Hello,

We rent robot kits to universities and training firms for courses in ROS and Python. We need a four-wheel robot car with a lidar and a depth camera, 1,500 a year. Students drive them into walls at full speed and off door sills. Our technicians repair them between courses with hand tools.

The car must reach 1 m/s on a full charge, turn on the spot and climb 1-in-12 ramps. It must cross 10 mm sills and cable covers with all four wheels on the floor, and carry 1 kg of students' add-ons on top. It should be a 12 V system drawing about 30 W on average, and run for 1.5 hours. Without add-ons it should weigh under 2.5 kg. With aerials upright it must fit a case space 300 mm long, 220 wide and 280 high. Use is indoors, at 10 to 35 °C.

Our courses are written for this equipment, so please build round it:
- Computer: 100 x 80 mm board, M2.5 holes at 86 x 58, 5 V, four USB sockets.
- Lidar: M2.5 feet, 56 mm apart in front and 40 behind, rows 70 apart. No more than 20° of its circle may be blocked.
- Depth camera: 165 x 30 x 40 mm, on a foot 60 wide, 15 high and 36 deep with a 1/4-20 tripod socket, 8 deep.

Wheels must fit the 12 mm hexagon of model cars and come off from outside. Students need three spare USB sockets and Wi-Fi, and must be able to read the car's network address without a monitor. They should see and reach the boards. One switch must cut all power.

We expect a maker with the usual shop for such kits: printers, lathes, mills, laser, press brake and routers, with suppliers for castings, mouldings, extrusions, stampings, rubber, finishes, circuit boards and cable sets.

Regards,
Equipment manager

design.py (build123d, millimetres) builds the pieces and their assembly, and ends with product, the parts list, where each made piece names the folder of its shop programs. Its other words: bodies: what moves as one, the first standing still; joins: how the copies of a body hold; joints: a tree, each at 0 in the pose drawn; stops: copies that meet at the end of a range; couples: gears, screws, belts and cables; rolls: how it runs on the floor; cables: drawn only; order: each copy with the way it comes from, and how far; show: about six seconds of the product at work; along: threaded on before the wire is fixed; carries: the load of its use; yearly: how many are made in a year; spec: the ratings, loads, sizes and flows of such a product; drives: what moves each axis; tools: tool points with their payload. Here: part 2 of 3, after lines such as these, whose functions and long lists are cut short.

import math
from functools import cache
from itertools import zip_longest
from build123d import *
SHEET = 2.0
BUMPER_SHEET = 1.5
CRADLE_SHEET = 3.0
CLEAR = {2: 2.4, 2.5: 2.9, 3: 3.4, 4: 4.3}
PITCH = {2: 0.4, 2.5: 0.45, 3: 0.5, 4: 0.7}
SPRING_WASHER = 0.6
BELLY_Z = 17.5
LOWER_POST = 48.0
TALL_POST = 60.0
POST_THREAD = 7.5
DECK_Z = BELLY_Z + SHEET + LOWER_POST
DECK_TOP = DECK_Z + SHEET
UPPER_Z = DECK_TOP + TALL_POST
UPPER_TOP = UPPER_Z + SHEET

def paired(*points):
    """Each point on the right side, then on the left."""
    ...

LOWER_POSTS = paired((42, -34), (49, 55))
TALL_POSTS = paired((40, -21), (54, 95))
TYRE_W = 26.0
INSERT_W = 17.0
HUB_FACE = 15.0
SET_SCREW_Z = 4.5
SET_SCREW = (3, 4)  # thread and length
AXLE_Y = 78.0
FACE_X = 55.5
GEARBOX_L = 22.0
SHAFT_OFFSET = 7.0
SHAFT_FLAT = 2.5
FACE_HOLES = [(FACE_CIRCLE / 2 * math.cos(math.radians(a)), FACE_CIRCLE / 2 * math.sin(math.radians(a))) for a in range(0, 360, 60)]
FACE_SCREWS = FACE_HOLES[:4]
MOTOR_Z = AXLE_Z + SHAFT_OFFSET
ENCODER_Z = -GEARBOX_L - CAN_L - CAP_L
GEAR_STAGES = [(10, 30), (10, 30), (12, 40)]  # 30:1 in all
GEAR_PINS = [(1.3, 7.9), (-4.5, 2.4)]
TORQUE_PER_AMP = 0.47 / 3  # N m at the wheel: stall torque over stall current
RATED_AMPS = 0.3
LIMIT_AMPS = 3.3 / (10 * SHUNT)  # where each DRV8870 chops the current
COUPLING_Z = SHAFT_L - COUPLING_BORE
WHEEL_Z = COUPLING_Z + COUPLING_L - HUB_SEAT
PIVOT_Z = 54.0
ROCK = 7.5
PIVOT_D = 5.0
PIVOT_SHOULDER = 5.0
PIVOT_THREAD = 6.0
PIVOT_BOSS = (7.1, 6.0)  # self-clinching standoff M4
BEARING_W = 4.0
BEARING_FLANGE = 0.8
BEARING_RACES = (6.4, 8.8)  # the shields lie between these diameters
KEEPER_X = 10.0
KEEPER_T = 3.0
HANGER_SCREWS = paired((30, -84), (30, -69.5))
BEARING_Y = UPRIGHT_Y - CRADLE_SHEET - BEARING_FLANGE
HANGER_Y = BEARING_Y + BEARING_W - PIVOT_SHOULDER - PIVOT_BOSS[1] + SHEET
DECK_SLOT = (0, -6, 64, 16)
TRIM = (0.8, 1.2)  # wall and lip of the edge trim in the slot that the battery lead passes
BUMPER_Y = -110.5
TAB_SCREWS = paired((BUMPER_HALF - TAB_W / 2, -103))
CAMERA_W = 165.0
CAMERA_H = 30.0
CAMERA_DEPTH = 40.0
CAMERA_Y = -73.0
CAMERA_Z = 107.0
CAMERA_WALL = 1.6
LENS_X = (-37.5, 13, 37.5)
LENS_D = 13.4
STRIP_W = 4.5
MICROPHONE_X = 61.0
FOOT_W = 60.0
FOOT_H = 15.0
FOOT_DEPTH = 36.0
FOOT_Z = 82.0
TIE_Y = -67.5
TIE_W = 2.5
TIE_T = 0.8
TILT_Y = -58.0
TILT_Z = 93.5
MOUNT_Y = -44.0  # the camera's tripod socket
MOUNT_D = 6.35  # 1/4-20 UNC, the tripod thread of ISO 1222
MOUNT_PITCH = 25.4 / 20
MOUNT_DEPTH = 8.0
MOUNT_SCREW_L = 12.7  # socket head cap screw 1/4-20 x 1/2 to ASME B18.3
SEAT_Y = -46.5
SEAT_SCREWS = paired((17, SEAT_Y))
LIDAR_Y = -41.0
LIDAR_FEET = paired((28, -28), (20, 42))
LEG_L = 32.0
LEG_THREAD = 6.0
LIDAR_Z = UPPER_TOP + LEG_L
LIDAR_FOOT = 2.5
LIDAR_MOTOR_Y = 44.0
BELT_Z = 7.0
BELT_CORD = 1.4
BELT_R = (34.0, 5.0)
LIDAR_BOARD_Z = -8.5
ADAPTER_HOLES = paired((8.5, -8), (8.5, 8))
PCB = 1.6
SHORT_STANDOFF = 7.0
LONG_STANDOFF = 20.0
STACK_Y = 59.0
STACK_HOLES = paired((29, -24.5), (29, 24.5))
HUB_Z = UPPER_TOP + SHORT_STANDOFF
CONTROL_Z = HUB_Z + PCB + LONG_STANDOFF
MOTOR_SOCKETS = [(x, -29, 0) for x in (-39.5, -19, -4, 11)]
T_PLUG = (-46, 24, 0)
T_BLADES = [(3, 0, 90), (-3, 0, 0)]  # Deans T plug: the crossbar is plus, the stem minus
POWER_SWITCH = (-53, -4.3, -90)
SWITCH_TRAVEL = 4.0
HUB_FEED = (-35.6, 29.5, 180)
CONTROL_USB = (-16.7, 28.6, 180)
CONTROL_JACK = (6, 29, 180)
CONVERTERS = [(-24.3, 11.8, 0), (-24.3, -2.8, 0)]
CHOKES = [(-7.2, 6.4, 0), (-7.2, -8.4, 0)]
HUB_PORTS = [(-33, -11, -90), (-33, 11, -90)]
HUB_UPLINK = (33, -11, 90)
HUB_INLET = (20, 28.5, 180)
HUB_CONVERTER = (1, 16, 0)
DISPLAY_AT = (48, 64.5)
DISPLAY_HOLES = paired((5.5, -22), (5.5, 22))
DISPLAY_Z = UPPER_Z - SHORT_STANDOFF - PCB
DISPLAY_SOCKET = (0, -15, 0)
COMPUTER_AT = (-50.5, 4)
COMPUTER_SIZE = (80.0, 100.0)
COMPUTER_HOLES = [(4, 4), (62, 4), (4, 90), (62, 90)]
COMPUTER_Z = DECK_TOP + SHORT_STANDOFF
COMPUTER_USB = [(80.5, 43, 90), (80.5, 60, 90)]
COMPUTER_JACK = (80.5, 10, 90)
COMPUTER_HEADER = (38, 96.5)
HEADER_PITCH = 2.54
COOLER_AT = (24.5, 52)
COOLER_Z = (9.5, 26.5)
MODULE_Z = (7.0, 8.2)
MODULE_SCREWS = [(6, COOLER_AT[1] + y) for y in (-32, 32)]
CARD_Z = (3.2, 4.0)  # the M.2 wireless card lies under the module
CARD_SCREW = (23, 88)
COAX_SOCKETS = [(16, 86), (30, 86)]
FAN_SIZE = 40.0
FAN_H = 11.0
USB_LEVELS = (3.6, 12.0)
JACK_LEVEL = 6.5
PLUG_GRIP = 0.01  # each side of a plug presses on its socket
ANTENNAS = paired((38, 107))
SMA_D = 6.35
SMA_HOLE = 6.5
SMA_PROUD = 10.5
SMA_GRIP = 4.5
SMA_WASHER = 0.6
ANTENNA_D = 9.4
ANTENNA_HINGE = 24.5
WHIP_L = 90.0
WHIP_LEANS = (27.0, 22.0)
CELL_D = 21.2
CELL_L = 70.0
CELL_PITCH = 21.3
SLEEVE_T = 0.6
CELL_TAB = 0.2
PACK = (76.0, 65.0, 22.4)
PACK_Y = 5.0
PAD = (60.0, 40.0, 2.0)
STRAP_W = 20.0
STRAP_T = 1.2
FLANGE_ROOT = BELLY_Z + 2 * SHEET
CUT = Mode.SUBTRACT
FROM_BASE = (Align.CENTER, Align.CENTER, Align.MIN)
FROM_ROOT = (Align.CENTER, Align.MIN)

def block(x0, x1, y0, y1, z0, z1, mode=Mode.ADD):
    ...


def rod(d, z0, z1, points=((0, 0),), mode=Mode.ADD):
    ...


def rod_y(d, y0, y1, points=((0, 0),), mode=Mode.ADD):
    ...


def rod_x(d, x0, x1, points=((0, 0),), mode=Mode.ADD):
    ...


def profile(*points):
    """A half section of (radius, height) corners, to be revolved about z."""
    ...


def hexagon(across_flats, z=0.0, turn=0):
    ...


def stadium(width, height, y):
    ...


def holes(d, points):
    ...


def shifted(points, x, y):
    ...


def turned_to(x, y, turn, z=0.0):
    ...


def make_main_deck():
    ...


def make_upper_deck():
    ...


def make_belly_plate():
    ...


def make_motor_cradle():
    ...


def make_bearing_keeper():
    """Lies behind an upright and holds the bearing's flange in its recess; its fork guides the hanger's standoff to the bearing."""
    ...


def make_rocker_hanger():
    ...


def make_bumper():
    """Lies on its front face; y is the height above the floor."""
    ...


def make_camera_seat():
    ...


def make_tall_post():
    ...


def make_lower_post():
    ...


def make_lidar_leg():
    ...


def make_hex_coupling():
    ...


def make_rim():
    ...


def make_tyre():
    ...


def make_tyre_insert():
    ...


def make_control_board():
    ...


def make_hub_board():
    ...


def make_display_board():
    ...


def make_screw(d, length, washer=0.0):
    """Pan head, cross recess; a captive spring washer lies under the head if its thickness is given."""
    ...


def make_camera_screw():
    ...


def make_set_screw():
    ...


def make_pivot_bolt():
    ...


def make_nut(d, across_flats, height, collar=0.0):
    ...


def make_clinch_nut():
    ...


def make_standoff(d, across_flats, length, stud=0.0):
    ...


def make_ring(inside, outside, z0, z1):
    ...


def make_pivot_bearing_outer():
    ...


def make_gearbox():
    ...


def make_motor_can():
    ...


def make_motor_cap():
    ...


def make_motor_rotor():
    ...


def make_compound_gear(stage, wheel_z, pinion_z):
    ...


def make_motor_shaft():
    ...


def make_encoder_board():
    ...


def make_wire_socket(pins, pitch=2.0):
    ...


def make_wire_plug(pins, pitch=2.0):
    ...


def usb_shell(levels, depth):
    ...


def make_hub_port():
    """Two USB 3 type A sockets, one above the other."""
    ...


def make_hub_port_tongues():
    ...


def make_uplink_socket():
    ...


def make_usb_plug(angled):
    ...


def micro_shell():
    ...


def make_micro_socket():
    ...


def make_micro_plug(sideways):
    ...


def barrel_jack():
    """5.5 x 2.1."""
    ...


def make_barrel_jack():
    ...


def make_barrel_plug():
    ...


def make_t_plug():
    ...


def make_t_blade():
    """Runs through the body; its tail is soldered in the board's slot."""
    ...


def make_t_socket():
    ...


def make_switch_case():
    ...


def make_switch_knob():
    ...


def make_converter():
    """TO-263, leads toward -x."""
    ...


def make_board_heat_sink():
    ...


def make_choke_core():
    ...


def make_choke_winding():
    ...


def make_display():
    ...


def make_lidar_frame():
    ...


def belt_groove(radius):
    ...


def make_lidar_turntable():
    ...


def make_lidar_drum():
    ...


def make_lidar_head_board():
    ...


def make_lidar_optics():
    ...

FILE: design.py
def make_lidar_board():
    with BuildPart() as board:
        rod(61, LIDAR_BOARD_Z, LIDAR_BOARD_Z + PCB)
        block(-22, 22, 0, 31, LIDAR_BOARD_Z, LIDAR_BOARD_Z + PCB)
        block(-14, -6, -4, 4, LIDAR_BOARD_Z - 1.2, LIDAR_BOARD_Z)
    return board.part


def make_lidar_motor():
    with BuildPart() as motor:
        rod(24.4, -15, -2.5)
        fillet(motor.edges().filter_by(GeomType.CIRCLE).sort_by(Axis.Z)[0], 1)
        rod(6, -16, -15)
        rod(19, -13.5, -3.5, mode=CUT)
        rod(2.04, -15, -2.5, mode=CUT)
    return motor.part


def make_lidar_pulley():
    with BuildPart() as pulley:
        rod(2 * BELT_R[1] + 1, BELT_Z - 0.9, BELT_Z + 1.5)
        belt_groove(BELT_R[1])
        rod(2, -14.8, BELT_Z)
        rod(18, -12, -5)
    return pulley.part


def make_lidar_belt():
    large, small = BELT_R
    sine = (large - small) / LIDAR_MOTOR_Y
    cosine = math.sqrt(1 - sine ** 2)
    a, b = (large * cosine, large * sine), (small * cosine, LIDAR_MOTOR_Y + small * sine)
    with BuildPart() as belt:
        with BuildLine(Plane.XY.offset(BELT_Z)) as path:
            Line(a, b)
            ThreePointArc(b, (0, LIDAR_MOTOR_Y + small), (-b[0], b[1]))
            Line((-b[0], b[1]), (-a[0], a[1]))
            ThreePointArc((-a[0], a[1]), (0, -large), a)
        with BuildSketch(Plane(path.wires()[0] @ 0, z_dir=path.wires()[0] % 0)):
            Circle(BELT_CORD / 2 - 0.01)
        sweep(path=path.wires()[0])
    return belt.part


def make_adapter_board():
    with BuildPart() as board:
        block(-19, 16, -10.5, 10.5, 0, PCB)
        fillet(board.edges().filter_by(Axis.Z), 1.5)
        rod(2.2, 0, PCB, ADAPTER_HOLES, CUT)
        block(-6, -1, -2.5, 2.5, PCB, PCB + 1)
    return board.part


def make_adapter_switch():
    with BuildPart() as switch:
        block(-3, 3, -9.5, -5.5, PCB, PCB + 2.6)
        block(-1.8, 1.8, -8.2, -6.8, PCB + 2, PCB + 2.6, CUT)
    return switch.part


# ---------------------------------------------------------------- bought: depth camera, origin in the middle of its face

TILT = (TILT_Y - CAMERA_Y, TILT_Z - CAMERA_Z)
NECK = 19.0


def make_camera_shell():
    with BuildPart() as shell:
        extrude(stadium(CAMERA_W, CAMERA_H, 2.4), CAMERA_DEPTH - 2.4, dir=(0, 1, 0))
        fillet(shell.faces().sort_by(Axis.Y)[-1].edges(), 1.5)
        extrude(stadium(CAMERA_W - 2 * CAMERA_WALL, CAMERA_H - 2 * CAMERA_WALL, 2.4), CAMERA_DEPTH - 2.4 - CAMERA_WALL, dir=(0, 1, 0), mode=CUT)
        block(-NECK - 1.6, NECK + 1.6, TILT[0] - 5.6, TILT[0] + 5.6, 1 - CAMERA_H / 2, TILT[1] + 5.4)
        rod_x(8.1, -NECK - 0.05, NECK + 0.05, [TILT], CUT)
        for side in (-1, 1):
            block(side * (CAMERA_W / 2 - 0.7), side * CAMERA_W / 2, 2.4, CAMERA_DEPTH - 1.5, -STRIP_W / 2, STRIP_W / 2, CUT)
        rod_y(7, CAMERA_DEPTH, CAMERA_DEPTH + 4, [(22, 4)])  # cable sleeve
    return shell.part


def make_camera_face():
    with BuildPart() as face:
        extrude(stadium(CAMERA_W, CAMERA_H, 0), 2.4, dir=(0, 1, 0))
        fillet(face.faces().sort_by(Axis.Y)[0].edges(), 0.9)
        extrude(stadium(CAMERA_W - 2 * CAMERA_WALL, CAMERA_H - 2 * CAMERA_WALL, 2.4), 1, dir=(0, 1, 0))
        extrude(stadium(CAMERA_W - 3.6, CAMERA_H - 3.6, 0), 0.4, dir=(0, 1, 0), mode=CUT)
        loft([stadium(CAMERA_W - 5, CAMERA_H - 5, 0.4), stadium(CAMERA_W - 9, CAMERA_H - 9, 1.5)], mode=CUT)
        rod_y(LENS_D, 0, 4, [(x, 0) for x in LENS_X], CUT)
        rod_y(3.7, 0, 2.8, [(-23, 4.7), (-23, -4.7)], CUT)  # proximity sensor
        rod_y(1.8, 2, 2.8, [(-23, 4.7)])
        with BuildSketch(Plane.XZ):
            with Locations(*paired((MICROPHONE_X, 0))):
                SlotOverall(2.8, 1.3, rotation=90)  # microphones
        extrude(amount=-4, mode=CUT)
    return face.part


def make_camera_strip():
    with BuildPart() as strip:
        block(-0.35, 0.35, 2.4, CAMERA_DEPTH - 1.5, -STRIP_W / 2, STRIP_W / 2)
        rod_x(0.8, -1, 1, [(4 + 2 * k + row % 2, 1.2 * row) for k in range(17) for row in (-1, 0, 1)], CUT)
    return strip.part


def make_lens_barrel():
    with BuildPart() as barrel:
        r = LENS_D / 2
        revolve(profile((r, 2.2), (5.4, 2.2), (5.2, 2.8), (4.3, 2.8), (4.1, 3.4), (3, 3.4), (3, 8), (0, 8), (0, 22), (r, 22)))
    return barrel.part


def make_lens():
    with BuildPart() as lens:
        rod(6, 3.6, 8)
        fillet(lens.edges().filter_by(GeomType.CIRCLE).sort_by(Axis.Z)[0], 1)
    return lens.part


def make_camera_carrier():
    with BuildPart() as carrier:
        block(-62, 62, 22, 24, CAMERA_WALL - CAMERA_H / 2, CAMERA_H / 2 - CAMERA_WALL)
        rod_y(5, 24, 30, paired((50, 8), (50, -8)))
    return carrier.part


def make_camera_board():
    with BuildPart() as board:
        block(-58, 58, 30, 30 + PCB, -12, 12)
        for x, size in ((-20, 7), (5, 4), (38, 5)):
            block(x - size, x + size, 28.6, 30, -size, size)
    return board.part


def make_microphone():
    with BuildPart() as microphone:
        rod_y(6, 3.4, 6)
    return microphone.part


def make_camera_foot():
    """Origin in the middle of its own face."""
    axis = (TILT[0], TILT_Z - FOOT_Z)
    with BuildPart() as foot:
        extrude(stadium(FOOT_W, FOOT_H, 0), FOOT_DEPTH, dir=(0, 1, 0))
        fillet(foot.faces().sort_by(Axis.Y)[0].edges(), 0.8)
        loft([stadium(FOOT_W - 3, FOOT_H - 3, 0), stadium(FOOT_W - 4.4, FOOT_H - 4.4, 0.5)], mode=CUT)
        block(-NECK, NECK, axis[0] - 3, axis[0] + 3, FOOT_H / 2, axis[1] - 2.3)
        rod_x(8, -NECK, NECK, [axis])
        for side in (-1, 1):
            block(side * 12.5, side * NECK, 7, axis[0], FOOT_H / 2, FOOT_H / 2 + 0.8)
            block(side * 8, side * 22, 3, FOOT_DEPTH - 2, -5.5, 5.5, CUT)
        rod(MOUNT_D, -FOOT_H / 2, MOUNT_DEPTH - FOOT_H / 2, [(0, MOUNT_Y - CAMERA_Y)], CUT)
    return foot.part


def make_cable_tie():
    """Drawn tight round the camera's foot, with its tail left on."""
    head = -FOOT_W / 2 - 4
    with BuildPart() as tie:
        extrude(stadium(FOOT_W + 2 * TIE_T, FOOT_H + 2 * TIE_T, 0), TIE_W / 2, both=True)
        block(head, -FOOT_W / 2, -2.2, 2.2, -2.2, 2.2)
        extrude(stadium(FOOT_W, FOOT_H, 0), TIE_W, both=True, mode=CUT)
        with BuildSketch():
            with BuildLine():
                ThreePointArc((head + 1, -1), (-45, 17), (-49, 45))
            trace(line_width=TIE_T)
        extrude(amount=TIE_W / 2, both=True)
    return tie.part


# ---------------------------------------------------------------- bought: computer, origin at its front right corner


def make_computer_board():
    x, y = COMPUTER_HEADER
    with BuildPart() as board:
        block(0, COMPUTER_SIZE[0], 0, COMPUTER_SIZE[1], 0, PCB)
        fillet(board.edges().filter_by(Axis.Z), 1)
        rod(2.7, 0, PCB, COMPUTER_HOLES, CUT)
        for d, top, points in ((2.5, MODULE_Z[0], MODULE_SCREWS), (2, CARD_Z[0], [CARD_SCREW])):
            rod(d + 2, PCB, top, points)
            rod(d, 0, top, points, CUT)
        block(x - 25.4, x + 25.4, y - 2.5, y + 2.5, PCB, PCB + 2.5)  # 40-pin header
        with Locations((x, y, PCB + 2.5)), GridLocations(HEADER_PITCH, HEADER_PITCH, 20, 2):
            Box(0.6, 0.6, 6, align=FROM_BASE)
        block(12, 34, 3, 8, PCB, PCB + 4)  # camera sockets
        block(38, 56, 3, 8, PCB, PCB + 4)
        block(12, 34, 54, 60, PCB, PCB + 3.2)  # card socket
        block(42, 52, 89, 93, PCB, PCB + 5)  # fan socket
        with GridLocations(0, 4, 1, 12), Locations((4.5, 48, 0)):
            block(-1.2, 1.2, -0.7, 0.7, PCB, PCB + 0.9)
        with Locations(turned_to(*COMPUTER_JACK, PCB)):
            barrel_jack()
    return board.part


def make_computer_ports():
    edge = COMPUTER_USB[0][0]
    with BuildPart() as ports:
        for place in COMPUTER_USB:
            with Locations(turned_to(*place, PCB)):
                usb_shell(USB_LEVELS, 17)
        with Locations(turned_to(edge, 25, 90, PCB)):  # HDMI and DisplayPort
            block(-8.7, 8.7, 0, 16, 0, 17.5)
            block(-7, 7, 0, 9, 1.5, 6, CUT)
            block(-8, 8, 0, 9, 10.5, 15.5, CUT)
        with Locations(turned_to(edge, 78, 90, PCB)):  # Ethernet
            block(-8, 8, 0, 15, 0, 13.5)
            block(-6, 6, 0, 12, 3.5, 11.5, CUT)
            block(-3, 3, 0, 12, 1.2, 3.5, CUT)
        with Locations(turned_to(edge, 92, 90, PCB)):
            micro_shell()
        block(edge - 5.5, edge - 4.7, 25, 92, PCB, PCB + 0.3)
    return ports.part


def make_module_socket():
    """SO-DIMM, 260 pins: its contacts grip the module's edge."""
    v = COOLER_AT[1]
    with BuildPart() as socket:
        block(45.5, 54, v - 37, v + 36, PCB, 9.5)
        block(45.5, 48, v - 35.1, v + 35.1, MODULE_Z[0] + PLUG_GRIP, MODULE_Z[1] - PLUG_GRIP, CUT)
    return socket.part


def make_computer_module():
    v = COOLER_AT[1]
    with BuildPart() as module:
        block(3, 48, v - 35, v + 35, *MODULE_Z)
        block(17, 32, v - 7.5, v + 7.5, MODULE_Z[1], COOLER_Z[0])
        rod(2.7, *MODULE_Z, MODULE_SCREWS, CUT)
    return module.part


def make_computer_heat_sink():
    low, top = COOLER_Z
    with BuildPart() as sink:
        with BuildSketch(Plane.XZ):
            with Locations((0, low)):
                Rectangle(39, 3, align=FROM_ROOT)
                with GridLocations(3.6, 0, 9, 1):
                    Rectangle(1.1, top - low, align=FROM_ROOT)
            for side in (-1, 1):
                for z, reach in ((low + 3.5, 20), (low + 8.2, 20.5), (low + 13, 21.5)):
                    Polygon((side * 14.4, z), (side * reach, z + 3), (side * reach, z + 3.9), (side * 14.4, z + 1.4), align=None)
        extrude(amount=29, both=True)
    return sink.part


def make_fan_frame():
    with BuildPart() as frame:
        with BuildSketch():
            RectangleRounded(FAN_SIZE, FAN_SIZE, 2.5)
            Circle(FAN_SIZE / 2 - 1, mode=CUT)
            holes(3.2, paired((16, 16), (16, -16)))
        extrude(amount=FAN_H)
        rod(18, 0, 1.2)
        for turn in (45, 135):
            with Locations(Rot(0, 0, turn)):
                block(-19.5, 19.5, -1, 1, 0, 1.2)
        rod(4, 1.2, 8)
    return frame.part


def make_fan_impeller():
    with BuildPart() as impeller:
        rod(19, 1.8, FAN_H - 0.5)
        with PolarLocations(13.4, 9), Locations(Location((0, 0, 6.2), (50, 0, 0))):
            Box(9.4, 9, 0.7)
        rod(4.06, 1.8, 8.05, mode=CUT)
    return impeller.part


def make_wireless_card():
    with BuildPart() as card:
        block(12, 34, 60, CARD_SCREW[1], *CARD_Z)
        block(14, 32, 64, 82, CARD_Z[1], CARD_Z[1] + 1.2)
        rod(CLEAR[2], *CARD_Z, [CARD_SCREW], CUT)
        rod(1.5, CARD_Z[1], CARD_Z[1] + 0.8, COAX_SOCKETS)
    return card.part


def make_coax_plug():
    """MHF4; z = 0 on the card, its lead leaves toward +y."""
    with BuildPart() as plug:
        rod(2.2, 0, 1.4)
        block(-0.7, 0.7, 0, 3, 0.2, 1.4)
        rod(1.5 - 2 * PLUG_GRIP, 0, 0.8, mode=CUT)
    return plug.part


def make_header_plug():
    with BuildPart() as plug:
        block(-3.8, 3.8, -2.5, 2.5, 0, 12)
        with GridLocations(HEADER_PITCH, HEADER_PITCH, 3, 2):
            Box(0.6 - 2 * PLUG_GRIP, 0.6, 6.5, align=FROM_BASE, mode=CUT)
    return plug.part


# ---------------------------------------------------------------- bought: antennas, z = 0 on the upper deck; battery


def make_antenna_socket():
    with BuildPart() as socket:
        extrude(hexagon(8, -SHEET), -2)
        rod(SMA_D, -SHEET, SMA_PROUD)
        rod(3.4, -SHEET - 11, -SHEET - 2)
    return socket.part


def make_antenna_collar():
    with BuildPart() as collar:
        low, top = SMA_PROUD - SMA_GRIP, SMA_PROUD + 3
        revolve(profile((SMA_D / 2, low), (4.5, low), (5, low + 0.7), (5, top - 0.6), (4.6, top), (2.5, top), (2.5, SMA_PROUD), (SMA_D / 2, SMA_PROUD)))
        with PolarLocations(5.1, 18):
            rod(0.7, low + 1.1, top - 1, mode=CUT)
    return collar.part


def make_antenna_knuckle():
    r, foot = ANTENNA_D / 2, SMA_PROUD + 3.03
    with BuildPart() as knuckle:
        revolve(profile((0, foot - 2.5), (2.47, foot - 2.5), (2.47, foot), (r, foot), (r, ANTENNA_HINGE + 3.2), (r - 1.2, ANTENNA_HINGE + 4.4), (0, ANTENNA_HINGE + 4.4)))
        with BuildSketch(Plane.YZ):
            with Locations((0, ANTENNA_HINGE)):
                Circle(r + 0.05)
            Rectangle(2 * r + 0.1, ANTENNA_HINGE, align=FROM_ROOT)
        extrude(amount=r + 1, both=True, mode=Mode.INTERSECT)
        block(-2.55, 2.55, -3.3, r, ANTENNA_HINGE - 3.3, ANTENNA_HINGE + r, CUT)
        rod_x(2, -3, 3, [(0, ANTENNA_HINGE)])
    return knuckle.part


def make_antenna_whip():
    """Origin on its hinge."""
    r = ANTENNA_D / 2
    with BuildPart() as whip:
        with BuildSketch(Plane.XZ):
            with BuildLine():
                Polyline((0, WHIP_L), (0, 4.9), (r, 4.9), (r, 23), (4.1, 46), (3.8, WHIP_L - 9), (4, WHIP_L - 8.7), (3.9, WHIP_L - 3.9))
                RadiusArc((3.9, WHIP_L - 3.9), (0, WHIP_L), -3.9)
            make_face()
        revolve()
        block(-2.5, 2.5, -3.3, 3.3, 0, 4.9)
        rod_x(6.5, -2.5, 2.5)
        rod_x(2.04, -3, 3, mode=CUT)
    return whip.part


def make_battery_sleeve():
    """Shrink sleeve, turned in over both ends."""
    length, width, height = PACK
    with BuildPart() as sleeve:
        for inset, half, mode in ((0, length / 2, Mode.ADD), (SLEEVE_T, length / 2 - SLEEVE_T, CUT), (7, length / 2, CUT)):
            with BuildSketch(Plane.YZ):
                with Locations((0, height / 2)):
                    SlotOverall(width - 2 * inset, height - 2 * inset)
            extrude(amount=half, both=True, mode=mode)
    return sleeve.part


def make_cells():
    """Three cells, spot-welded in series by nickel tabs."""
    with BuildPart() as cells:
        rod_x(CELL_D, 0, CELL_L, [(k * CELL_PITCH, 0) for k in (-1, 0, 1)])
        fillet(cells.edges().filter_by(GeomType.CIRCLE), 0.8)
        block(-CELL_TAB, 0, -CELL_PITCH - 5, 5, -4, 4)
        block(CELL_L, CELL_L + CELL_TAB, -5, CELL_PITCH + 5, -4, 4)
    return cells.part


def make_protection_board():
    with BuildPart() as board:
        block(0, PCB, -26, 26, -8, 8)
        for y in (-6, 3, 12, 21):
            block(PCB, PCB + 2.2, y - 3.2, y + 3.2, -3, 3)
    return board.part


def make_edge_trim(length, width):
    """A rubber channel round the edge of a slot."""
    wall, lip = TRIM
    with BuildPart() as trim:
        for grow, z0, z1, mode in ((lip, -wall, SHEET + wall, Mode.ADD), (lip + 1, 0, SHEET, CUT), (0, 0, SHEET, Mode.ADD), (-wall, -wall, SHEET + wall, CUT)):
            with BuildSketch(Plane.XY.offset(z0)):
                SlotOverall(length + 2 * grow, width + 2 * grow)
            extrude(amount=z1 - z0, mode=mode)
    return trim.part


def make_battery_pad():
    with BuildPart() as pad:
        Box(*PAD, align=FROM_BASE)
    return pad.part


def make_battery_strap():
    height = PACK[2] + PAD[2] + SHEET
    with BuildPart() as strap:
        with BuildSketch(Plane.XZ):
            with Locations((0, height / 2)):
                RectangleRounded(PACK[0] + 2 * STRAP_T, height + 2 * STRAP_T, STRAP_T)
                Rectangle(PACK[0], height, mode=CUT)
        extrude(amount=STRAP_W / 2, both=True)
    return strap.part


# ---------------------------------------------------------------- places

X, Y, Z = Vector(1, 0, 0), Vector(0, 1, 0), Vector(0, 0, 1)


def at(origin, z=Z, x=X):
    return Location(Plane(origin, x_dir=x, z_dir=z))


def upright(points, z):
    return [Location((x, y, z)) for x, y in points]


def hanging(points, z):
    return [at((x, y, z), -Z) for x, y in points]


CORNERS = {"front right": (-1, -1), "front left": (1, -1), "rear right": (-1, 1), "rear left": (1, 1)}
MOTORS = [at((side * FACE_X, end * AXLE_Y, MOTOR_Z), X * side, Y * side) for side, end in CORNERS.values()]
AXLES = [motor * Pos(0, -SHAFT_OFFSET, 0) for motor in MOTORS]
ENCODERS = [at((side * (FACE_X + ENCODER_Z), end * AXLE_Y, MOTOR_Z), X * -side, Z * (side * end)) for side, end in CORNERS.values()]
ENCODER_SOCKETS = [encoder * Pos(0, -14.5, PCB) for encoder in ENCODERS]
PIVOTS = [at((0, -AXLE_Y + end * BEARING_Y, PIVOT_Z), Y * end, X * -end) for end in (-1, 1)]
LIDAR = Location((0, LIDAR_Y, LIDAR_Z))
ADAPTER = Location((0, LIDAR_Y, UPPER_TOP + SHORT_STANDOFF))
CAMERA = Location((0, CAMERA_Y, CAMERA_Z))
COMPUTER = Location((*COMPUTER_AT, COMPUTER_Z))
FAN = COMPUTER * Pos(*COOLER_AT, COOLER_Z[1])
BATTERY = Location((0, PACK_Y, BELLY_Z + SHEET + PAD[2]))
CELLS = BATTERY * Pos(SLEEVE_T + CELL_TAB - PACK[0] / 2, 0, PACK[2] / 2)
MASTS = upright(ANTENNAS, UPPER_TOP)
on_control = lambda place: Pos(0, STACK_Y, CONTROL_Z + PCB) * turned_to(*place)
on_hub = lambda place: Pos(0, STACK_Y, HUB_Z + PCB) * turned_to(*place)
on_computer = lambda place: COMPUTER * turned_to(*place, PCB)

DISPLAY_LEAD = Pos(*DISPLAY_AT, DISPLAY_Z) * turned_to(*DISPLAY_SOCKET) * Rot(0, 180, 0)
LIDAR_LEAD = LIDAR * Pos(2, 18, LIDAR_BOARD_Z) * Rot(0, 180, 0)
ADAPTER_LEAD = ADAPTER * turned_to(-19.5, 0, -90, PCB)
ADAPTER_USB = ADAPTER * turned_to(16.5, 0, 90, PCB)
COMPUTER_PLUGS = [on_computer(place) * Pos(0, 0, z) for place in COMPUTER_USB for z in USB_LEVELS]
UPLINK_PLUG = on_hub(HUB_UPLINK) * Pos(0, 0, USB_LEVELS[0])
BARREL_PLUGS = [on_control(CONTROL_JACK) * Pos(0, 0, JACK_LEVEL), on_computer(COMPUTER_JACK) * Pos(0, 0, JACK_LEVEL) * Rot(0, 180, 0)]
COAX_PLUGS = [COMPUTER * Pos(x, y, CARD_Z[1]) for x, y in COAX_SOCKETS]
HEADER_PLUG = COMPUTER * Pos(COMPUTER_HEADER[0] + 8.5 * HEADER_PITCH, COMPUTER_HEADER[1], PCB + 2.5)
STACK = shifted(STACK_HOLES, 0, STACK_Y)
COMPUTER_FEET = shifted(COMPUTER_HOLES, *COMPUTER_AT)
LEGS = shifted(LIDAR_FEET, 0, LIDAR_Y)
ADAPTER_FEET = shifted(ADAPTER_HOLES, 0, LIDAR_Y)
DISPLAY_FEET = shifted(DISPLAY_HOLES, *DISPLAY_AT)


def copies(places, piece):
    return [place * piece for place in places]


if __name__ == "__main__":
    m3, m3_sems, m25, m2 = make_screw(3, 8), make_screw(3, 8, SPRING_WASHER), make_screw(2.5, 5), make_screw(2, 5)
    assembly = Compound(children=[
        Location((0, 0, BELLY_Z)) * make_belly_plate(),  # Belly plate-1
        Location((0, 0, DECK_Z)) * make_main_deck(),  # Main deck-1
        Location((0, 0, UPPER_Z)) * make_upper_deck(),  # Upper deck-1
        at((0, BUMPER_Y, 0), Y, -X) * make_bumper(),  # Bumper-1
        Location((0, -AXLE_Y, DECK_Z - SHEET)) * make_rocker_hanger(),  # Rocker hanger-1
        Location((0, -AXLE_Y, FLANGE_ROOT - 2 * CRADLE_SHEET)) * make_motor_cradle(),  # Motor cradle-1
        Location((0, SEAT_Y, DECK_TOP)) * make_camera_seat(),  # Camera seat-1
        *copies(upright(LOWER_POSTS, BELLY_Z + SHEET), make_lower_post()),  # Lower post
        *copies(upright(TALL_POSTS, DECK_TOP), make_tall_post()),  # Tall post
        *copies(upright(LEGS, UPPER_TOP), make_lidar_leg()),  # Lidar leg
        *copies(hanging(LOWER_POSTS, BELLY_Z) + hanging(TALL_POSTS, DECK_Z) + upright(TALL_POSTS, UPPER_TOP), m3),  # Post screw
        *copies(upright(LOWER_POSTS + HANGER_SCREWS, DECK_TOP + SPRING_WASHER), m3_sems),  # Deck screw
        *copies(hanging(HANGER_SCREWS, DECK_Z - SHEET), make_clinch_nut()),  # Clinch nut
        *copies(upright(TAB_SCREWS, DECK_TOP + BUMPER_SHEET), m3),  # Bumper screw
        *copies(hanging(TAB_SCREWS, DECK_Z), make_nut(3, 5.5, 2.4, 1.6)),  # Bumper nut
        *copies(hanging(SEAT_SCREWS, DECK_Z), make_screw(3, 6)),  # Seat screw
        at((0, MOUNT_Y, DECK_Z), -Z) * make_camera_screw(),  # Camera screw-1
        *copies(PIVOTS, make_pivot_bearing_outer()),  # Pivot bearing outer
        *copies(PIVOTS, make_ring(PIVOT_D, BEARING_RACES[0], 0, BEARING_W)),  # Pivot bearing inner
        *copies([p * Pos(0, 0, HANGER_Y - SHEET - BEARING_Y) for p in PIVOTS], make_ring(4, PIVOT_BOSS[0], 0, PIVOT_BOSS[1])),  # Pivot standoff
        *copies([p * Pos(0, 0, BEARING_W) for p in PIVOTS], make_pivot_bolt()),  # Pivot bolt
        *copies([p * Pos(0, 0, BEARING_FLANGE - KEEPER_T) for p in PIVOTS], make_bearing_keeper()),  # Bearing keeper
        *copies([p * Pos(x, 0, BEARING_FLANGE + CRADLE_SHEET) for p in PIVOTS for x in (-KEEPER_X, KEEPER_X)], make_screw(3, 6)),  # Keeper screw
        *copies(MOTORS, make_gearbox()),  # Gearbox
        *copies(MOTORS, make_motor_can()),  # Motor can
        *copies(MOTORS, make_motor_cap()),  # Motor cap
        *copies(MOTORS, make_motor_rotor()),  # Motor rotor
        *copies([m * Pos(0, 0, ENCODER_Z - 5.5) for m in MOTORS], make_ring(2, 13, 0, 3)),  # Encoder magnet
        *copies([m * Pos(*GEAR_PINS[0], 0) for m in MOTORS], make_compound_gear(0, 2.2 - GEARBOX_L, -11)),  # First gear
        *copies([m * Pos(*GEAR_PINS[1], 0) for m in MOTORS], make_compound_gear(1, -13.5, -4.7)),  # Second gear
        *copies(AXLES, make_motor_shaft()),  # Motor shaft
        *copies(ENCODERS, make_encoder_board()),  # Encoder board
        *copies(ENCODER_SOCKETS, make_wire_socket(6)),  # Encoder socket
        *copies([m * Pos(x, y, CRADLE_SHEET + SPRING_WASHER) for m in MOTORS[:2] for x, y in FACE_SCREWS], m3_sems),  # Front motor screw
        *copies([m * Pos(x, y, SHEET + SPRING_WASHER) for m in MOTORS[2:] for x, y in FACE_SCREWS], make_screw(3, 6, SPRING_WASHER)),  # Motor screw
        *copies([a * turned_to(0, 0, 90, COUPLING_Z) for a in AXLES], make_hex_coupling()),  # Hex coupling
        *copies([a * Pos(0, SHAFT_FLAT + SET_SCREW[1], COUPLING_Z + SET_SCREW_Z) * Rot(-90, 0, 0) for a in AXLES], make_set_screw()),  # Set screw
        *copies([a * Pos(0, 0, WHEEL_Z) for a in AXLES], make_rim()),  # Rim
        *copies([a * Pos(0, 0, WHEEL_Z) for a in AXLES], make_tyre()),  # Tyre
        *copies([a * Pos(0, 0, WHEEL_Z + (TYRE_W - INSERT_W) / 2) for a in AXLES], make_tyre_insert()),  # Tyre insert
        *copies([a * Pos(0, 0, WHEEL_Z + HUB_FACE) for a in AXLES], make_screw(4, 8)),  # Wheel screw
        BATTERY * make_battery_sleeve(),  # Battery sleeve-1
        CELLS * make_cells(),  # Cells-1
        CELLS * Pos(CELL_L + CELL_TAB, 0, 0) * make_protection_board(),  # Protection board-1
        Location((0, PACK_Y, BELLY_Z + SHEET)) * make_battery_pad(),  # Battery pad-1
        Location((0, PACK_Y, BELLY_Z)) * make_battery_strap(),  # Battery strap-1
        Location((*DECK_SLOT[:2], DECK_Z)) * make_edge_trim(*DECK_SLOT[2:]),  # Main deck grommet-1
        Location((0, CAMERA_Y, FOOT_Z)) * make_camera_foot(),  # Camera foot-1
        Location((0, TIE_Y, FOOT_Z)) * make_cable_tie(),  # Cable tie-1
        CAMERA * make_camera_shell(),  # Camera shell-1
        CAMERA * make_camera_face(),  # Camera face-1
        *copies([CAMERA * Pos(x, 0, 0) for x, _ in paired((CAMERA_W / 2 - 0.35, 0))], make_camera_strip()),  # Camera strip
        *copies([CAMERA * at((x, 0, 0), Y) for x in LENS_X], make_lens_barrel()),  # Lens barrel
        CAMERA * at((LENS_X[0], 0, 0), Y) * make_lens(),  # Projector window-1
        CAMERA * at((LENS_X[1], 0, 0), Y) * make_lens(),  # Colour lens-1
        CAMERA * at((LENS_X[2], 0, 0), Y) * make_lens(),  # Infrared lens-1
        *copies([CAMERA * Pos(x, 0, 0) for x, _ in paired((MICROPHONE_X, 0))], make_microphone()),  # Microphone
        CAMERA * make_camera_carrier(),  # Camera carrier-1
        CAMERA * make_camera_board(),  # Camera board-1
        *copies(upright(COMPUTER_FEET, DECK_TOP) + upright(STACK, UPPER_TOP), make_standoff(2.5, 4.6, SHORT_STANDOFF)),  # Short standoff
        *copies(upright(STACK, HUB_Z + PCB), make_standoff(2.5, 4.6, LONG_STANDOFF, 5)),  # Long standoff
        *copies(upright(ADAPTER_FEET, UPPER_TOP) + upright(DISPLAY_FEET, DISPLAY_Z + PCB), make_standoff(2, 3.2, SHORT_STANDOFF)),  # Small standoff
        *copies(hanging(COMPUTER_FEET, DECK_Z) + upright(COMPUTER_FEET, COMPUTER_Z + PCB) + hanging(STACK, UPPER_Z) + upright(STACK, CONTROL_Z + PCB), m25),  # Board screw
        *copies(hanging(ADAPTER_FEET, UPPER_Z) + upright(ADAPTER_FEET, ADAPTER.position.Z + PCB) + upright(DISPLAY_FEET, UPPER_TOP) + hanging(DISPLAY_FEET, DISPLAY_Z), m2),  # Small screw
        *copies(hanging(LEGS, UPPER_Z) + upright(LEGS, LIDAR_Z + LIDAR_FOOT), make_screw(2.5, 6)),  # Leg screw
        COMPUTER * make_computer_board(),  # Computer board-1
        COMPUTER * make_computer_ports(),  # Computer ports-1
        COMPUTER * make_module_socket(),  # Module socket-1
        COMPUTER * make_computer_module(),  # Computer module-1
        *copies([COMPUTER * Pos(x, y, MODULE_Z[1]) for x, y in MODULE_SCREWS], make_screw(2.5, 6)),  # Module screw
        COMPUTER * make_wireless_card(),  # Wireless card-1
        COMPUTER * Pos(*CARD_SCREW, CARD_Z[1]) * make_screw(2, 3),  # Card screw-1
        *copies(COAX_PLUGS, make_coax_plug()),  # Coax plug
        COMPUTER * Pos(*COOLER_AT, 0) * make_computer_heat_sink(),  # Computer heat sink-1
        FAN * make_fan_frame(),  # Fan frame-1
        FAN * make_fan_impeller(),  # Fan impeller-1
        LIDAR * make_lidar_frame(),  # Lidar frame-1
        LIDAR * make_ring(31.2, 37, -3.5, 3.5),  # Lidar bearing outer-1
        LIDAR * make_ring(25, 31.1, -3.5, 3.5),  # Lidar bearing inner-1
        LIDAR * make_lidar_turntable(),  # Lidar turntable-1
        LIDAR * make_lidar_drum(),  # Lidar drum-1
        LIDAR * make_lidar_head_board(),  # Lidar head board-1
        LIDAR * make_lidar_optics(),  # Lidar optics-1
        LIDAR * make_ring(12, 20, -2, 3),  # Lidar head coil-1
        LIDAR * make_ring(12, 19, LIDAR_BOARD_Z + PCB, -2.6),  # Lidar base coil-1
        LIDAR * make_lidar_board(),  # Lidar board-1
        LIDAR_LEAD * make_wire_socket(7, 1.5),  # Lidar socket-1
        LIDAR * Pos(0, LIDAR_MOTOR_Y, 0) * make_lidar_motor(),  # Lidar motor-1
        LIDAR * Pos(0, LIDAR_MOTOR_Y, 0) * make_lidar_pulley(),  # Lidar pulley-1
        LIDAR * make_lidar_belt(),  # Lidar belt-1
        ADAPTER * make_adapter_board(),  # Adapter board-1
        ADAPTER * make_adapter_switch(),  # Adapter switch-1
        ADAPTER_LEAD * make_wire_socket(7, 1.5),  # Adapter socket-1
        ADAPTER_USB * make_micro_socket(),  # Adapter USB socket-1
        Location((0, STACK_Y, HUB_Z)) * make_hub_board(),  # Hub board-1
        *copies(map(on_hub, HUB_PORTS), make_hub_port()),  # Hub port
        *copies(map(on_hub, HUB_PORTS), make_hub_port_tongues()),  # Hub port tongues
        on_hub(HUB_UPLINK) * make_uplink_socket(),  # Uplink socket-1
        Location((0, STACK_Y, CONTROL_Z)) * make_control_board(),  # Control board-1
        *copies(map(on_control, MOTOR_SOCKETS), make_wire_socket(6)),  # Motor socket
        *copies([on_control(HUB_FEED), on_hub(HUB_INLET)], make_wire_socket(2, 2.5)),  # Feed socket
        on_control(CONTROL_USB) * make_micro_socket(),  # Serial socket-1
        on_control(CONTROL_JACK) * make_barrel_jack(),  # Barrel jack-1
        on_control(T_PLUG) * make_t_plug(),  # T plug-1
        *copies([on_control(T_PLUG) * turned_to(*blade) for blade in T_BLADES], make_t_blade()),  # T plug blade
        on_control(POWER_SWITCH) * make_switch_case(),  # Switch case-1
        on_control(POWER_SWITCH) * Pos(-SWITCH_TRAVEL / 2, 0, 0) * make_switch_knob(),  # Switch knob-1
        *copies([*map(on_control, CONVERTERS), on_hub(HUB_CONVERTER)], make_converter()),  # Converter
        *copies([*map(on_control, CONVERTERS), on_hub(HUB_CONVERTER)], make_board_heat_sink()),  # Board heat sink
        *copies(map(on_control, CHOKES), make_choke_core()),  # Choke core
        *copies(map(on_control, CHOKES), make_choke_winding()),  # Choke winding
        Location((*DISPLAY_AT, DISPLAY_Z)) * make_display_board(),  # Display board-1
        Location((*DISPLAY_AT, DISPLAY_Z + PCB)) * make_display(),  # Display-1
        DISPLAY_LEAD * make_wire_socket(4, 1.25),  # Display socket-1
        *copies(MASTS, make_antenna_socket()),  # Antenna socket
        *copies(MASTS, make_ring(SMA_HOLE, 9.5, 0, SMA_WASHER)),  # Antenna washer
        *copies([m * Pos(0, 0, SMA_WASHER) for m in MASTS], make_nut(SMA_D, 8, 2.4)),  # Antenna nut
        *copies(MASTS, make_antenna_collar()),  # Antenna collar
        *copies(MASTS, make_antenna_knuckle()),  # Antenna knuckle
        *copies([m * Pos(0, 0, ANTENNA_HINGE) * Rot(-lean, 0, 0) for m, lean in zip(MASTS, WHIP_LEANS)], make_antenna_whip()),  # Antenna whip
        *copies([*ENCODER_SOCKETS, *map(on_control, MOTOR_SOCKETS)], make_wire_plug(6)),  # Motor plug
        *copies([on_control(HUB_FEED), on_hub(HUB_INLET)], make_wire_plug(2, 2.5)),  # Feed plug
        *copies([LIDAR_LEAD, ADAPTER_LEAD], make_wire_plug(7, 1.5)),  # Lidar plug
        DISPLAY_LEAD * make_wire_plug(4, 1.25),  # Display plug-1
        HEADER_PLUG * make_header_plug(),  # Header plug-1
        *copies(COMPUTER_PLUGS, make_usb_plug(False)),  # USB plug
        UPLINK_PLUG * make_usb_plug(True),  # Uplink plug-1
        on_control(CONTROL_USB) * make_micro_plug(False),  # Serial plug-1
        ADAPTER_USB * make_micro_plug(True),  # Adapter plug-1
        *copies(BARREL_PLUGS, make_barrel_plug()),  # Barrel plug
        on_control(T_PLUG) * make_t_socket(),  # Battery socket-1
    ])


# ---------------------------------------------------------------- product


def named(piece, *numbers):
    """One copy, or the copies from the first number to the second."""
    return [f"{piece}-{n}" for n in range(numbers[0], numbers[-1] + 1)]


def xyz(place, x=0, y=0, z=0):
    return [round(v, 3) for v in (place * Pos(x, y, z)).position]


def thread(male, d, start, end, pitch=None):
    return {"male": male, "d": d, "pitch": pitch or PITCH[d], "from": list(start), "to": list(end)}


def both_ends(d, depth, length):
    return [thread(False, d, (0, 0, 0), (0, 0, depth)), thread(False, d, (0, 0, length), (0, 0, length - depth))]


def made(folder, material, finish, **more):
    return {"folder": folder, "material": material, "finish": finish, **more}


def unit(name, parts):
    """The parts of one bought unit: each with its finish, material, grams and perhaps its threads."""
    return {piece: {"bought": name, "finish": p[0], "material": p[1], "grams": p[2], **({"threads": p[3]} if p[3:] else {})} for piece, p in parts.items()}


GREEN, BLACK = "#0b8a48 anodised aluminium", "#1c1c1e anodised aluminium"
SHEET_ALLOY, BAR_ALLOY = "aluminium 5052-H32", "aluminium 6061-T6"
DARK, WHITE, STEEL, BRASS = ("#1d1d1f plastic", "ABS"), ("#f2f1ea plastic", "PA6"), ("zinc steel", "steel"), ("brass", "brass")
GREEN_BOARD, BLACK_BOARD, COPPER, NICKEL = ("#1f7a45 paint", "FR4"), ("#17181a paint", "FR4"), ("copper", "copper"), ("nickel", "steel")
DULL_STEEL = ("#7c878e zinc steel", "steel")
SMA_PITCH = 25.4 / 36

# The encoder board has the pin order of the control board's motor sockets, so that the leads are straight and go in either way round
GEARMOTOR = unit("JGB37-520 geared DC motor 12 V 333 rpm, 0.3 A rated, 3 A stalled, 37 mm spur gearbox 30:1, 11-pulse Hall encoder, wired M+ M- GND VCC A B", {
    "Gearbox": (*DULL_STEEL, 48, [thread(False, 3, (x, y, 0), (x, y, -4.5)) for x, y in FACE_HOLES]),
    "Motor can": (*DULL_STEEL, 46), "Motor cap": (*DARK, 3), "Motor rotor": (*COPPER, 29), "Encoder magnet": ("#2b2b2d plastic", "ferrite", 2),
    "First gear": (*BRASS, 2), "Second gear": (*STEEL, 3), "Motor shaft": ("stainless steel", "steel", 12), "Encoder board": (*BLACK_BOARD, 3), "Encoder socket": (*WHITE, 1)})
LIDAR_UNIT = unit("RPLIDAR A1 lidar 5 V 2.5 W, 360 degrees, 0.15 to 12 m, with DC motor and belt", {
    "Lidar frame": (*DARK, 28), "Lidar bearing outer": (*STEEL, 12), "Lidar bearing inner": (*STEEL, 10), "Lidar turntable": (*DARK, 12), "Lidar drum": (*DARK, 13),
    "Lidar head board": (*GREEN_BOARD, 8), "Lidar optics": (*DARK, 20), "Lidar head coil": (*COPPER, 7), "Lidar base coil": (*COPPER, 6), "Lidar board": (*GREEN_BOARD, 14),
    "Lidar socket": (*WHITE, 1), "Lidar motor": (*NICKEL, 22), "Lidar pulley": (*DARK, 10), "Lidar belt": ("black rubber", "rubber", 0.5)})
ADAPTER_UNIT = unit("RPLIDAR USB serial adapter 5 V", {
    "Adapter board": (*GREEN_BOARD, 3), "Adapter switch": ("#2a56c6 plastic", "PA6", 0.3), "Adapter socket": (*WHITE, 0.5), "Adapter USB socket": (*NICKEL, 0.3)})
CAMERA_UNIT = unit("Orbbec Astra Pro depth camera, USB 5 V 2.4 W, on a foot with a friction hinge", {
    "Camera foot": ("#161618 plastic", "ABS", 70, [thread(False, MOUNT_D, (0, MOUNT_Y - CAMERA_Y, -FOOT_H / 2), (0, MOUNT_Y - CAMERA_Y, MOUNT_DEPTH - FOOT_H / 2), MOUNT_PITCH)]),
    "Camera shell": (*DARK, 38), "Camera face": ("#303033 plastic", "PC", 12), "Camera strip": ("aluminium", "aluminium", 0.4), "Lens barrel": ("#77777b plastic", "aluminium", 12),
    "Projector window": ("#c9c9cc plastic", "glass", 0.3), "Colour lens": ("#d9557a plastic", "glass", 0.3), "Infrared lens": ("#6d62a8 plastic", "glass", 0.3),
    "Microphone": (*NICKEL, 0.5), "Camera carrier": ("zinc", "zinc", 60), "Camera board": (*GREEN_BOARD, 22)})
CARRIER_UNIT = unit("Jetson Nano B01 carrier board 5 V", {
    "Computer board": (*BLACK_BOARD, 41, [thread(False, 2.5, (x, y, MODULE_Z[0]), (x, y, 0)) for x, y in MODULE_SCREWS] + [thread(False, 2, (*CARD_SCREW, CARD_Z[0]), (*CARD_SCREW, 0))]),
    "Computer ports": (*NICKEL, 28), "Module socket": (*DARK, 4)})
MODULE_UNIT = unit("Jetson Nano computer module 5 V 10 W, with heat sink and 5 V fan motor", {
    "Computer module": (*BLACK_BOARD, 18), "Computer heat sink": (BLACK, "aluminium", 46), "Fan frame": (*DARK, 9), "Fan impeller": (*DARK, 6)})
BATTERY_UNIT = unit("lithium-ion battery 3S 11.1 V 5 Ah, 15 A, with protection board and thermistor", {
    "Battery sleeve": ("#1d1d1f plastic", "PVC", 12), "Cells": ("#2a2b2e plastic", "steel", 210), "Protection board": (*GREEN_BOARD, 8)})
ANTENNA = unit("Wi-Fi antenna 2.4 and 5 GHz, RP-SMA, with friction swivel and hinge", {
    "Antenna collar": (*DARK, 2, [thread(False, SMA_D, (0, 0, SMA_PROUD - SMA_GRIP), (0, 0, SMA_PROUD), SMA_PITCH)]), "Antenna knuckle": (*DARK, 1), "Antenna whip": ("#1d1d1f plastic", "TPE", 6)})

PIECES = {
    "Belly plate": made("belly_plate", SHEET_ALLOY, BLACK),
    "Main deck": made("main_deck", SHEET_ALLOY, GREEN),
    "Upper deck": made("upper_deck", SHEET_ALLOY, GREEN),
    "Bumper": made("bumper", SHEET_ALLOY, "#2a2a2d anodised aluminium"),
    "Rocker hanger": made("rocker_hanger", SHEET_ALLOY, GREEN),
    "Motor cradle": made("motor_cradle", SHEET_ALLOY, BLACK),
    "Bearing keeper": made("bearing_keeper", SHEET_ALLOY, BLACK, threads=[thread(False, 3, (x, y, 0), (x, y, KEEPER_T)) for x, y in paired((KEEPER_X, 0))]),
    "Camera seat": made("camera_seat", BAR_ALLOY, BLACK),
    "Lower post": made("lower_post", BAR_ALLOY, BLACK, threads=both_ends(3, POST_THREAD, LOWER_POST)),
    "Tall post": made("tall_post", BAR_ALLOY, BLACK, threads=both_ends(3, POST_THREAD, TALL_POST)),
    "Lidar leg": made("lidar_leg", BAR_ALLOY, BLACK, threads=both_ends(2.5, LEG_THREAD, LEG_L)),
    "Hex coupling": made("hex_coupling", "brass C360", "brass"),
    "Rim": made("rim", "ABS", "#1e9cf0 chrome", inside="#0c2a66 chrome"),  # vacuum-metallised and lacquered blue
    "Tyre": made("tyre", "rubber NR", "#2e2d2c rubber"),
    "Tyre insert": made("tyre_insert", "foam", "dark grey foam"),
    "Control board": made("control_board", "FR4", "#17181a plastic"),
    "Hub board": made("hub_board", "FR4", "#17181a plastic"),
    "Display board": made("display_board", "FR4", "#17181a plastic"),
    **{piece: {"bought": size, "finish": "nickel"} for piece, size in {
        "Bumper nut": "ISO10511 M3", "Clinch nut": "CLINCH M3", "Pivot standoff": "STANDOFF M4x6", "Card screw": "ISO7045 M2x3"}.items()},
    **{piece: {"bought": f"{size} with nylon locking patch", "finish": "nickel"} for piece, size in {
        "Post screw": "ISO7045 M3x8", "Bumper screw": "ISO7045 M3x8", "Seat screw": "ISO7045 M3x6", "Keeper screw": "ISO7045 M3x6",
        "Set screw": "ISO4026 M3x4", "Wheel screw": "ISO7045 M4x8",
        "Board screw": "ISO7045 M2.5x5", "Leg screw": "ISO7045 M2.5x6", "Module screw": "ISO7045 M2.5x6", "Small screw": "ISO7045 M2x5"}.items()},
    **unit("pan head screw M3x8 with captive spring washer", {"Deck screw": (*NICKEL, 0.9, [thread(True, 3, (0, 0, -SPRING_WASHER), (0, 0, -8))])}),
    **unit("pan head screw M3x6 with captive spring washer", {"Motor screw": (*NICKEL, 0.8, [thread(True, 3, (0, 0, -SPRING_WASHER), (0, 0, -6))])}),
    **unit("pan head screw M3x8 with captive spring washer, for motors", {"Front motor screw": (*NICKEL, 0.9, [thread(True, 3, (0, 0, -SPRING_WASHER), (0, 0, -8))])}),
    **unit("socket head cap screw 1/4-20 UNC x 1/2, ASME B18.3, with nylon locking patch", {
        "Camera screw": (*NICKEL, 5.4, [thread(True, MOUNT_D, (0, 0, 0), (0, 0, -MOUNT_SCREW_L), MOUNT_PITCH)])}),
    **unit("shoulder screw 5 x 5, M4, with nylon locking patch", {
        "Pivot bolt": ("stainless steel", "steel", 2.2, [thread(True, 4, (0, 0, -PIVOT_SHOULDER), (0, 0, -PIVOT_SHOULDER - PIVOT_THREAD))])}),
    **unit("flanged ball bearing MF105ZZ 5 x 10 x 4", {"Pivot bearing outer": (*STEEL, 1.0), "Pivot bearing inner": (*STEEL, 0.4)}),
    **unit("brass standoff M2.5 x 7, tapped through", {"Short standoff": (*BRASS, 0.8, [thread(False, 2.5, (0, 0, 0), (0, 0, SHORT_STANDOFF))])}),
    **unit("brass standoff M2 x 7, tapped through", {"Small standoff": (*BRASS, 0.4, [thread(False, 2, (0, 0, 0), (0, 0, SHORT_STANDOFF))])}),
    **unit("brass standoff M2.5 x 20, male and female", {"Long standoff": (*BRASS, 3, [
        thread(True, 2.5, (0, 0, 0), (0, 0, -5)), thread(False, 2.5, (0, 0, LONG_STANDOFF), (0, 0, LONG_STANDOFF - SHORT_STANDOFF))])}),
    **GEARMOTOR, **LIDAR_UNIT, **ADAPTER_UNIT, **CAMERA_UNIT, **CARRIER_UNIT, **MODULE_UNIT, **BATTERY_UNIT, **ANTENNA,
    **unit("M.2 wireless card with two MHF4 sockets", {"Wireless card": (*NICKEL, 3)}),
    **unit("self-adhesive hook-and-loop pad 60 x 40", {"Battery pad": ("black fabric", "fabric", 2)}),
    **unit("hook-and-loop strap 20 wide", {"Battery strap": ("black fabric", "fabric", 3)}),
    **unit("rubber edge trim for 2 mm sheet, cut to 146", {"Main deck grommet": ("black rubber", "rubber", 0.8)}),
    **unit("nylon cable tie 2.5 x 200", {"Cable tie": ("#2a2a2c plastic", "PA6", 0.5)}),
    **unit("RP-SMA bulkhead socket on a coaxial lead, 150 long", {"Antenna socket": ("gold", "brass", 4, [thread(True, SMA_D, (0, 0, 0), (0, 0, SMA_PROUD), SMA_PITCH)])}),
    **unit("MHF4 plug on a coaxial lead", {"Coax plug": ("gold", "brass", 0.05)}),
    **unit("SMA lock washer 6.5 x 9.5", {"Antenna washer": ("gold", "brass", 0.2)}),
    **unit("SMA nut 1/4-36", {"Antenna nut": ("gold", "brass", 0.5, [thread(False, SMA_D, (0, 0, 0), (0, 0, 2.4), SMA_PITCH)])}),
    **unit("stacked USB 3 type A socket", {"Hub port": (*NICKEL, 4), "Hub port tongues": ("#1673d6 plastic", "PBT-GF30", 1.5)}),
    **unit("USB 3 type A socket", {"Uplink socket": (*NICKEL, 2.5)}),
    **unit("JST PH socket, 6 pins, 2 A, side entry", {"Motor socket": (*WHITE, 0.6)}),
    **unit("JST XH socket, 2 pins, 3 A, side entry", {"Feed socket": (*WHITE, 0.4)}),
    **unit("PicoBlade socket 1.25, 4 pins, side entry", {"Display socket": (*WHITE, 0.2)}),
    **unit("micro USB socket", {"Serial socket": (*NICKEL, 0.3)}),
    **unit("barrel socket 5.5 x 2.1, 5 A", {"Barrel jack": (*DARK, 1.5)}),
    **unit("T plug 25 A, male", {"T plug": ("#c4233c plastic", "PA6", 1), "T plug blade": ("gold", "brass", 0.7)}),
    **unit("slide switch SS-12D06 with detent, 6 A", {"Switch case": (*NICKEL, 1.5), "Switch knob": (*DARK, 0.3)}),
    **unit("XL4015 step-down converter chip 5 A, 1 W loss", {"Converter": ("#1d1d1f plastic", "epoxy", 1.4)}),
    **unit("stick-on heat sink 14 x 14 x 9", {"Board heat sink": ("#e4e4e6 anodised aluminium", "aluminium", 2.5)}),
    **unit("toroid choke 47 uH 5 A", {"Choke core": ("#1d1d1f plastic", "ferrite", 2.5), "Choke winding": (*COPPER, 0.9)}),
    **unit("OLED display module 0.91 inch, I2C, 3.3 V", {"Display": ("#23264a plastic", "glass", 2.5)}),
    **unit("JST PH plug, 6 pins, on a motor lead", {"Motor plug": (*WHITE, 0.4)}),
    **unit("JST XH plug, 2 pins, 3 A, on a lead", {"Feed plug": (*WHITE, 0.3)}),
    **unit("JST ZH plug, 7 pins, on a lead", {"Lidar plug": (*WHITE, 0.3)}),
    **unit("PicoBlade plug 1.25, 4 pins, on a lead", {"Display plug": (*WHITE, 0.2)}),
    **unit("header plug 2 x 3, on a lead", {"Header plug": (*DARK, 0.6)}),
    **unit("USB type A plug, straight, on a lead", {"USB plug": ("#1d1d1f plastic", "PVC", 5)}),
    **unit("USB type A plug, angled left, on a lead", {"Uplink plug": ("#1d1d1f plastic", "PVC", 5)}),
    **unit("micro USB plug, angled down, on a lead", {"Serial plug": ("#1d1d1f plastic", "PVC", 2)}),
    **unit("micro USB plug, angled left, on a lead", {"Adapter plug": ("#1d1d1f plastic", "PVC", 2)}),
    **unit("barrel plug 5.5 x 2.1, 5 A, angled, on a lead", {"Barrel plug": ("#1d1d1f plastic", "PVC", 4)}),
    **unit("T socket 25 A on the battery's lead", {"Battery socket": ("#c4233c plastic", "PA6", 2)}),
}

first = lambda *pieces: [f"{piece}-1" for piece in pieces]
nth = lambda n, *pieces: [f"{piece}-{n}" for piece in pieces]
LIDAR_HEAD = first("Lidar bearing inner", "Lidar turntable", "Lidar drum", "Lidar head board", "Lidar optics", "Lidar head coil")
CAMERA_HEAD = first("Camera shell", "Camera face", "Projector window", "Colour lens", "Infrared lens", "Camera carrier", "Camera board")
CAMERA_HEAD += named("Camera strip", 1, 2) + named("Lens barrel", 1, 3) + named("Microphone", 1, 2)
MOTOR_CASE = ("Gearbox", "Motor can", "Motor cap", "Encoder board", "Encoder socket", "Motor plug")

BODIES = {
    "chassis": ["Belly plate-1"],
    "rocker": ["Motor cradle-1", *nth(1, *MOTOR_CASE), *nth(2, *MOTOR_CASE), *named("Front motor screw", 1, 8), *named("Pivot bearing outer", 1, 2),
               *named("Bearing keeper", 1, 2), *named("Keeper screw", 1, 4)],
    "lidar head": LIDAR_HEAD, "lidar pulley": ["Lidar pulley-1"], "camera head": CAMERA_HEAD, "impeller": ["Fan impeller-1"], "switch knob": ["Switch knob-1"],
}

hinge = lambda name, on, moves, point, axis, **more: {"name": name, "type": "hinge", "on": on, "moves": moves, "at": point, "axis": list(axis), **more}
JOINTS = [
    hinge("rocker", "chassis", "rocker", [0, -AXLE_Y, PIVOT_Z], Y, range=[-ROCK, ROCK], holds_by="load", lifted=True),
    hinge("lidar", "chassis", "lidar head", xyz(LIDAR), Z),
    hinge("lidar motor", "chassis", "lidar pulley", xyz(LIDAR, y=LIDAR_MOTOR_Y), Z),
    hinge("camera tilt", "chassis", "camera head", [0, TILT_Y, TILT_Z], X, range=[-6.5, 9], holds_by=first("Camera shell", "Camera foot")),
    hinge("fan", "chassis", "impeller", xyz(FAN), Z),
    {"name": "power switch", "type": "slide", "on": "chassis", "moves": "switch knob", "at": xyz(on_control(POWER_SWITCH), z=3.3), "axis": [0, -1, 0],
     "range": [0, SWITCH_TRAVEL], "holds_by": first("Switch knob", "Switch case")},
]
COUPLES = [{"follows": "lidar motor", "drive": "lidar", "between": first("Lidar pulley", "Lidar turntable"), "belt": "Lidar belt-1"}]
DRIVES = [
    # The makers of lidar and fan state no torque: both are estimates
    {"joint": "lidar", "by": first("Lidar motor", "Lidar pulley"), "rated": 0.007, "peak": 0.02, "speed": 3600},
    {"joint": "fan", "by": first("Fan frame", "Fan impeller"), "rated": 0.001, "peak": 0.002, "speed": 30000},
]
JOINS = [
    ["Battery strap-1", "Battery sleeve-1", "tie"],  # the strap closes by hook and loop
    ["Battery pad-1", "Belly plate-1", "glue"],
    ["Battery sleeve-1", "Battery pad-1", "glue"],  # only the loop half is stuck to the pack, which peels off the hook half
    ["Cable tie-1", "Camera foot-1", "tie"],
]

for n, (corner, motor, axle) in enumerate(zip(CORNERS, MOTORS, AXLES), 1):
    carrier, wheel = "rocker" if n < 3 else "chassis", f"{corner} wheel"
    BODIES[wheel] = nth(n, "Motor shaft", "Hex coupling", "Set screw", "Rim", "Tyre", "Tyre insert", "Wheel screw")
    JOINTS.append(hinge(wheel, carrier, wheel, xyz(axle), X))
    JOINS += [[f"Tyre-{n}", f"Rim-{n}", "press"]]  # stretched over the rim's lip
    DRIVES.append({"joint": wheel, "by": nth(n, "Motor can", "Motor rotor"), "speed": 333 * 6,
                   "rated": round(TORQUE_PER_AMP * RATED_AMPS, 3), "peak": round(TORQUE_PER_AMP * LIMIT_AMPS, 2)})
    driver, driving = wheel, "Motor shaft"
    train = [("second gear", ["Second gear"], GEAR_PINS[1]), ("first gear", ["First gear"], GEAR_PINS[0]), ("rotor", ["Motor rotor", "Encoder magnet"], (0, 0))]
    for (part, pieces, pin), (pinion, gear) in zip(train, reversed(GEAR_STAGES)):
        name = f"{corner} {part}"
        BODIES[name] = nth(n, *pieces)
        JOINTS.append(hinge(name, carrier, name, xyz(motor, *pin), X))
        COUPLES.append({"follows": name, "drive": driver, "ratio": -gear / pinion, "between": nth(n, pieces[0], driving), "unit": True})
        driver, driving = name, pieces[0]

for n, (side, mast, lean) in enumerate(zip(("right", "left"), MASTS, WHIP_LEANS), 1):
    BODIES[f"{side} knuckle"], BODIES[f"{side} whip"] = nth(n, "Antenna knuckle"), nth(n, "Antenna whip")
    JOINTS += [hinge(f"{side} antenna swivel", "chassis", f"{side} knuckle", xyz(mast), Z, holds_by=nth(n, "Antenna knuckle", "Antenna collar"), after={f"{side} antenna tilt": lean}),
               hinge(f"{side} antenna tilt", f"{side} knuckle", f"{side} whip", xyz(mast, z=ANTENNA_HINGE), X, range=[lean - 90, lean],
                     holds_by=nth(n, "Antenna whip", "Antenna knuckle"))]

ON_CONTROL = [*named("Motor socket", 1, 4), *first("Feed socket", "Serial socket", "Barrel jack", "Switch case"), *named("Converter", 1, 2), *named("Choke winding", 1, 2)]
ON_HUB = [*named("Hub port", 1, 2), "Uplink socket-1", "Feed socket-2", "Converter-3"]
JOINS += [[blade, "Control board-1", "solder"] for blade in named("T plug blade", 1, 2)]
# These parts are soldered by legs that are not drawn
JOINS += [[part, "Control board-1", "solder"] for part in ON_CONTROL] + [[part, "Hub board-1", "solder"] for part in ON_HUB]
JOINS += [[part, "Display board-1", "solder"] for part in first("Display", "Display socket")] + [[part, "Computer board-1", "solder"] for part in first("Computer ports", "Module socket")]
JOINS += [[*nth(n, "Board heat sink", "Converter"), "glue"] for n in (1, 2, 3)]
JOINS += [[nut, "Rocker hanger-1", "press"] for nut in named("Clinch nut", 1, 4) + named("Pivot standoff", 1, 2)]
JOINS += [[ring, "Motor cradle-1", "press"] for ring in named("Pivot bearing outer", 1, 2)]
# Plugs are held by their sockets' contact springs and pull out by hand
JOINS += [[plug, "Computer ports-1", "press"] for plug in named("USB plug", 1, 4)] + [[plug, "Wireless card-1", "press"] for plug in named("Coax plug", 1, 2)]
JOINS += [[plug, socket, "press"] for plug, socket in zip(named("Motor plug", 1, 8), named("Encoder socket", 1, 4) + named("Motor socket", 1, 4))]
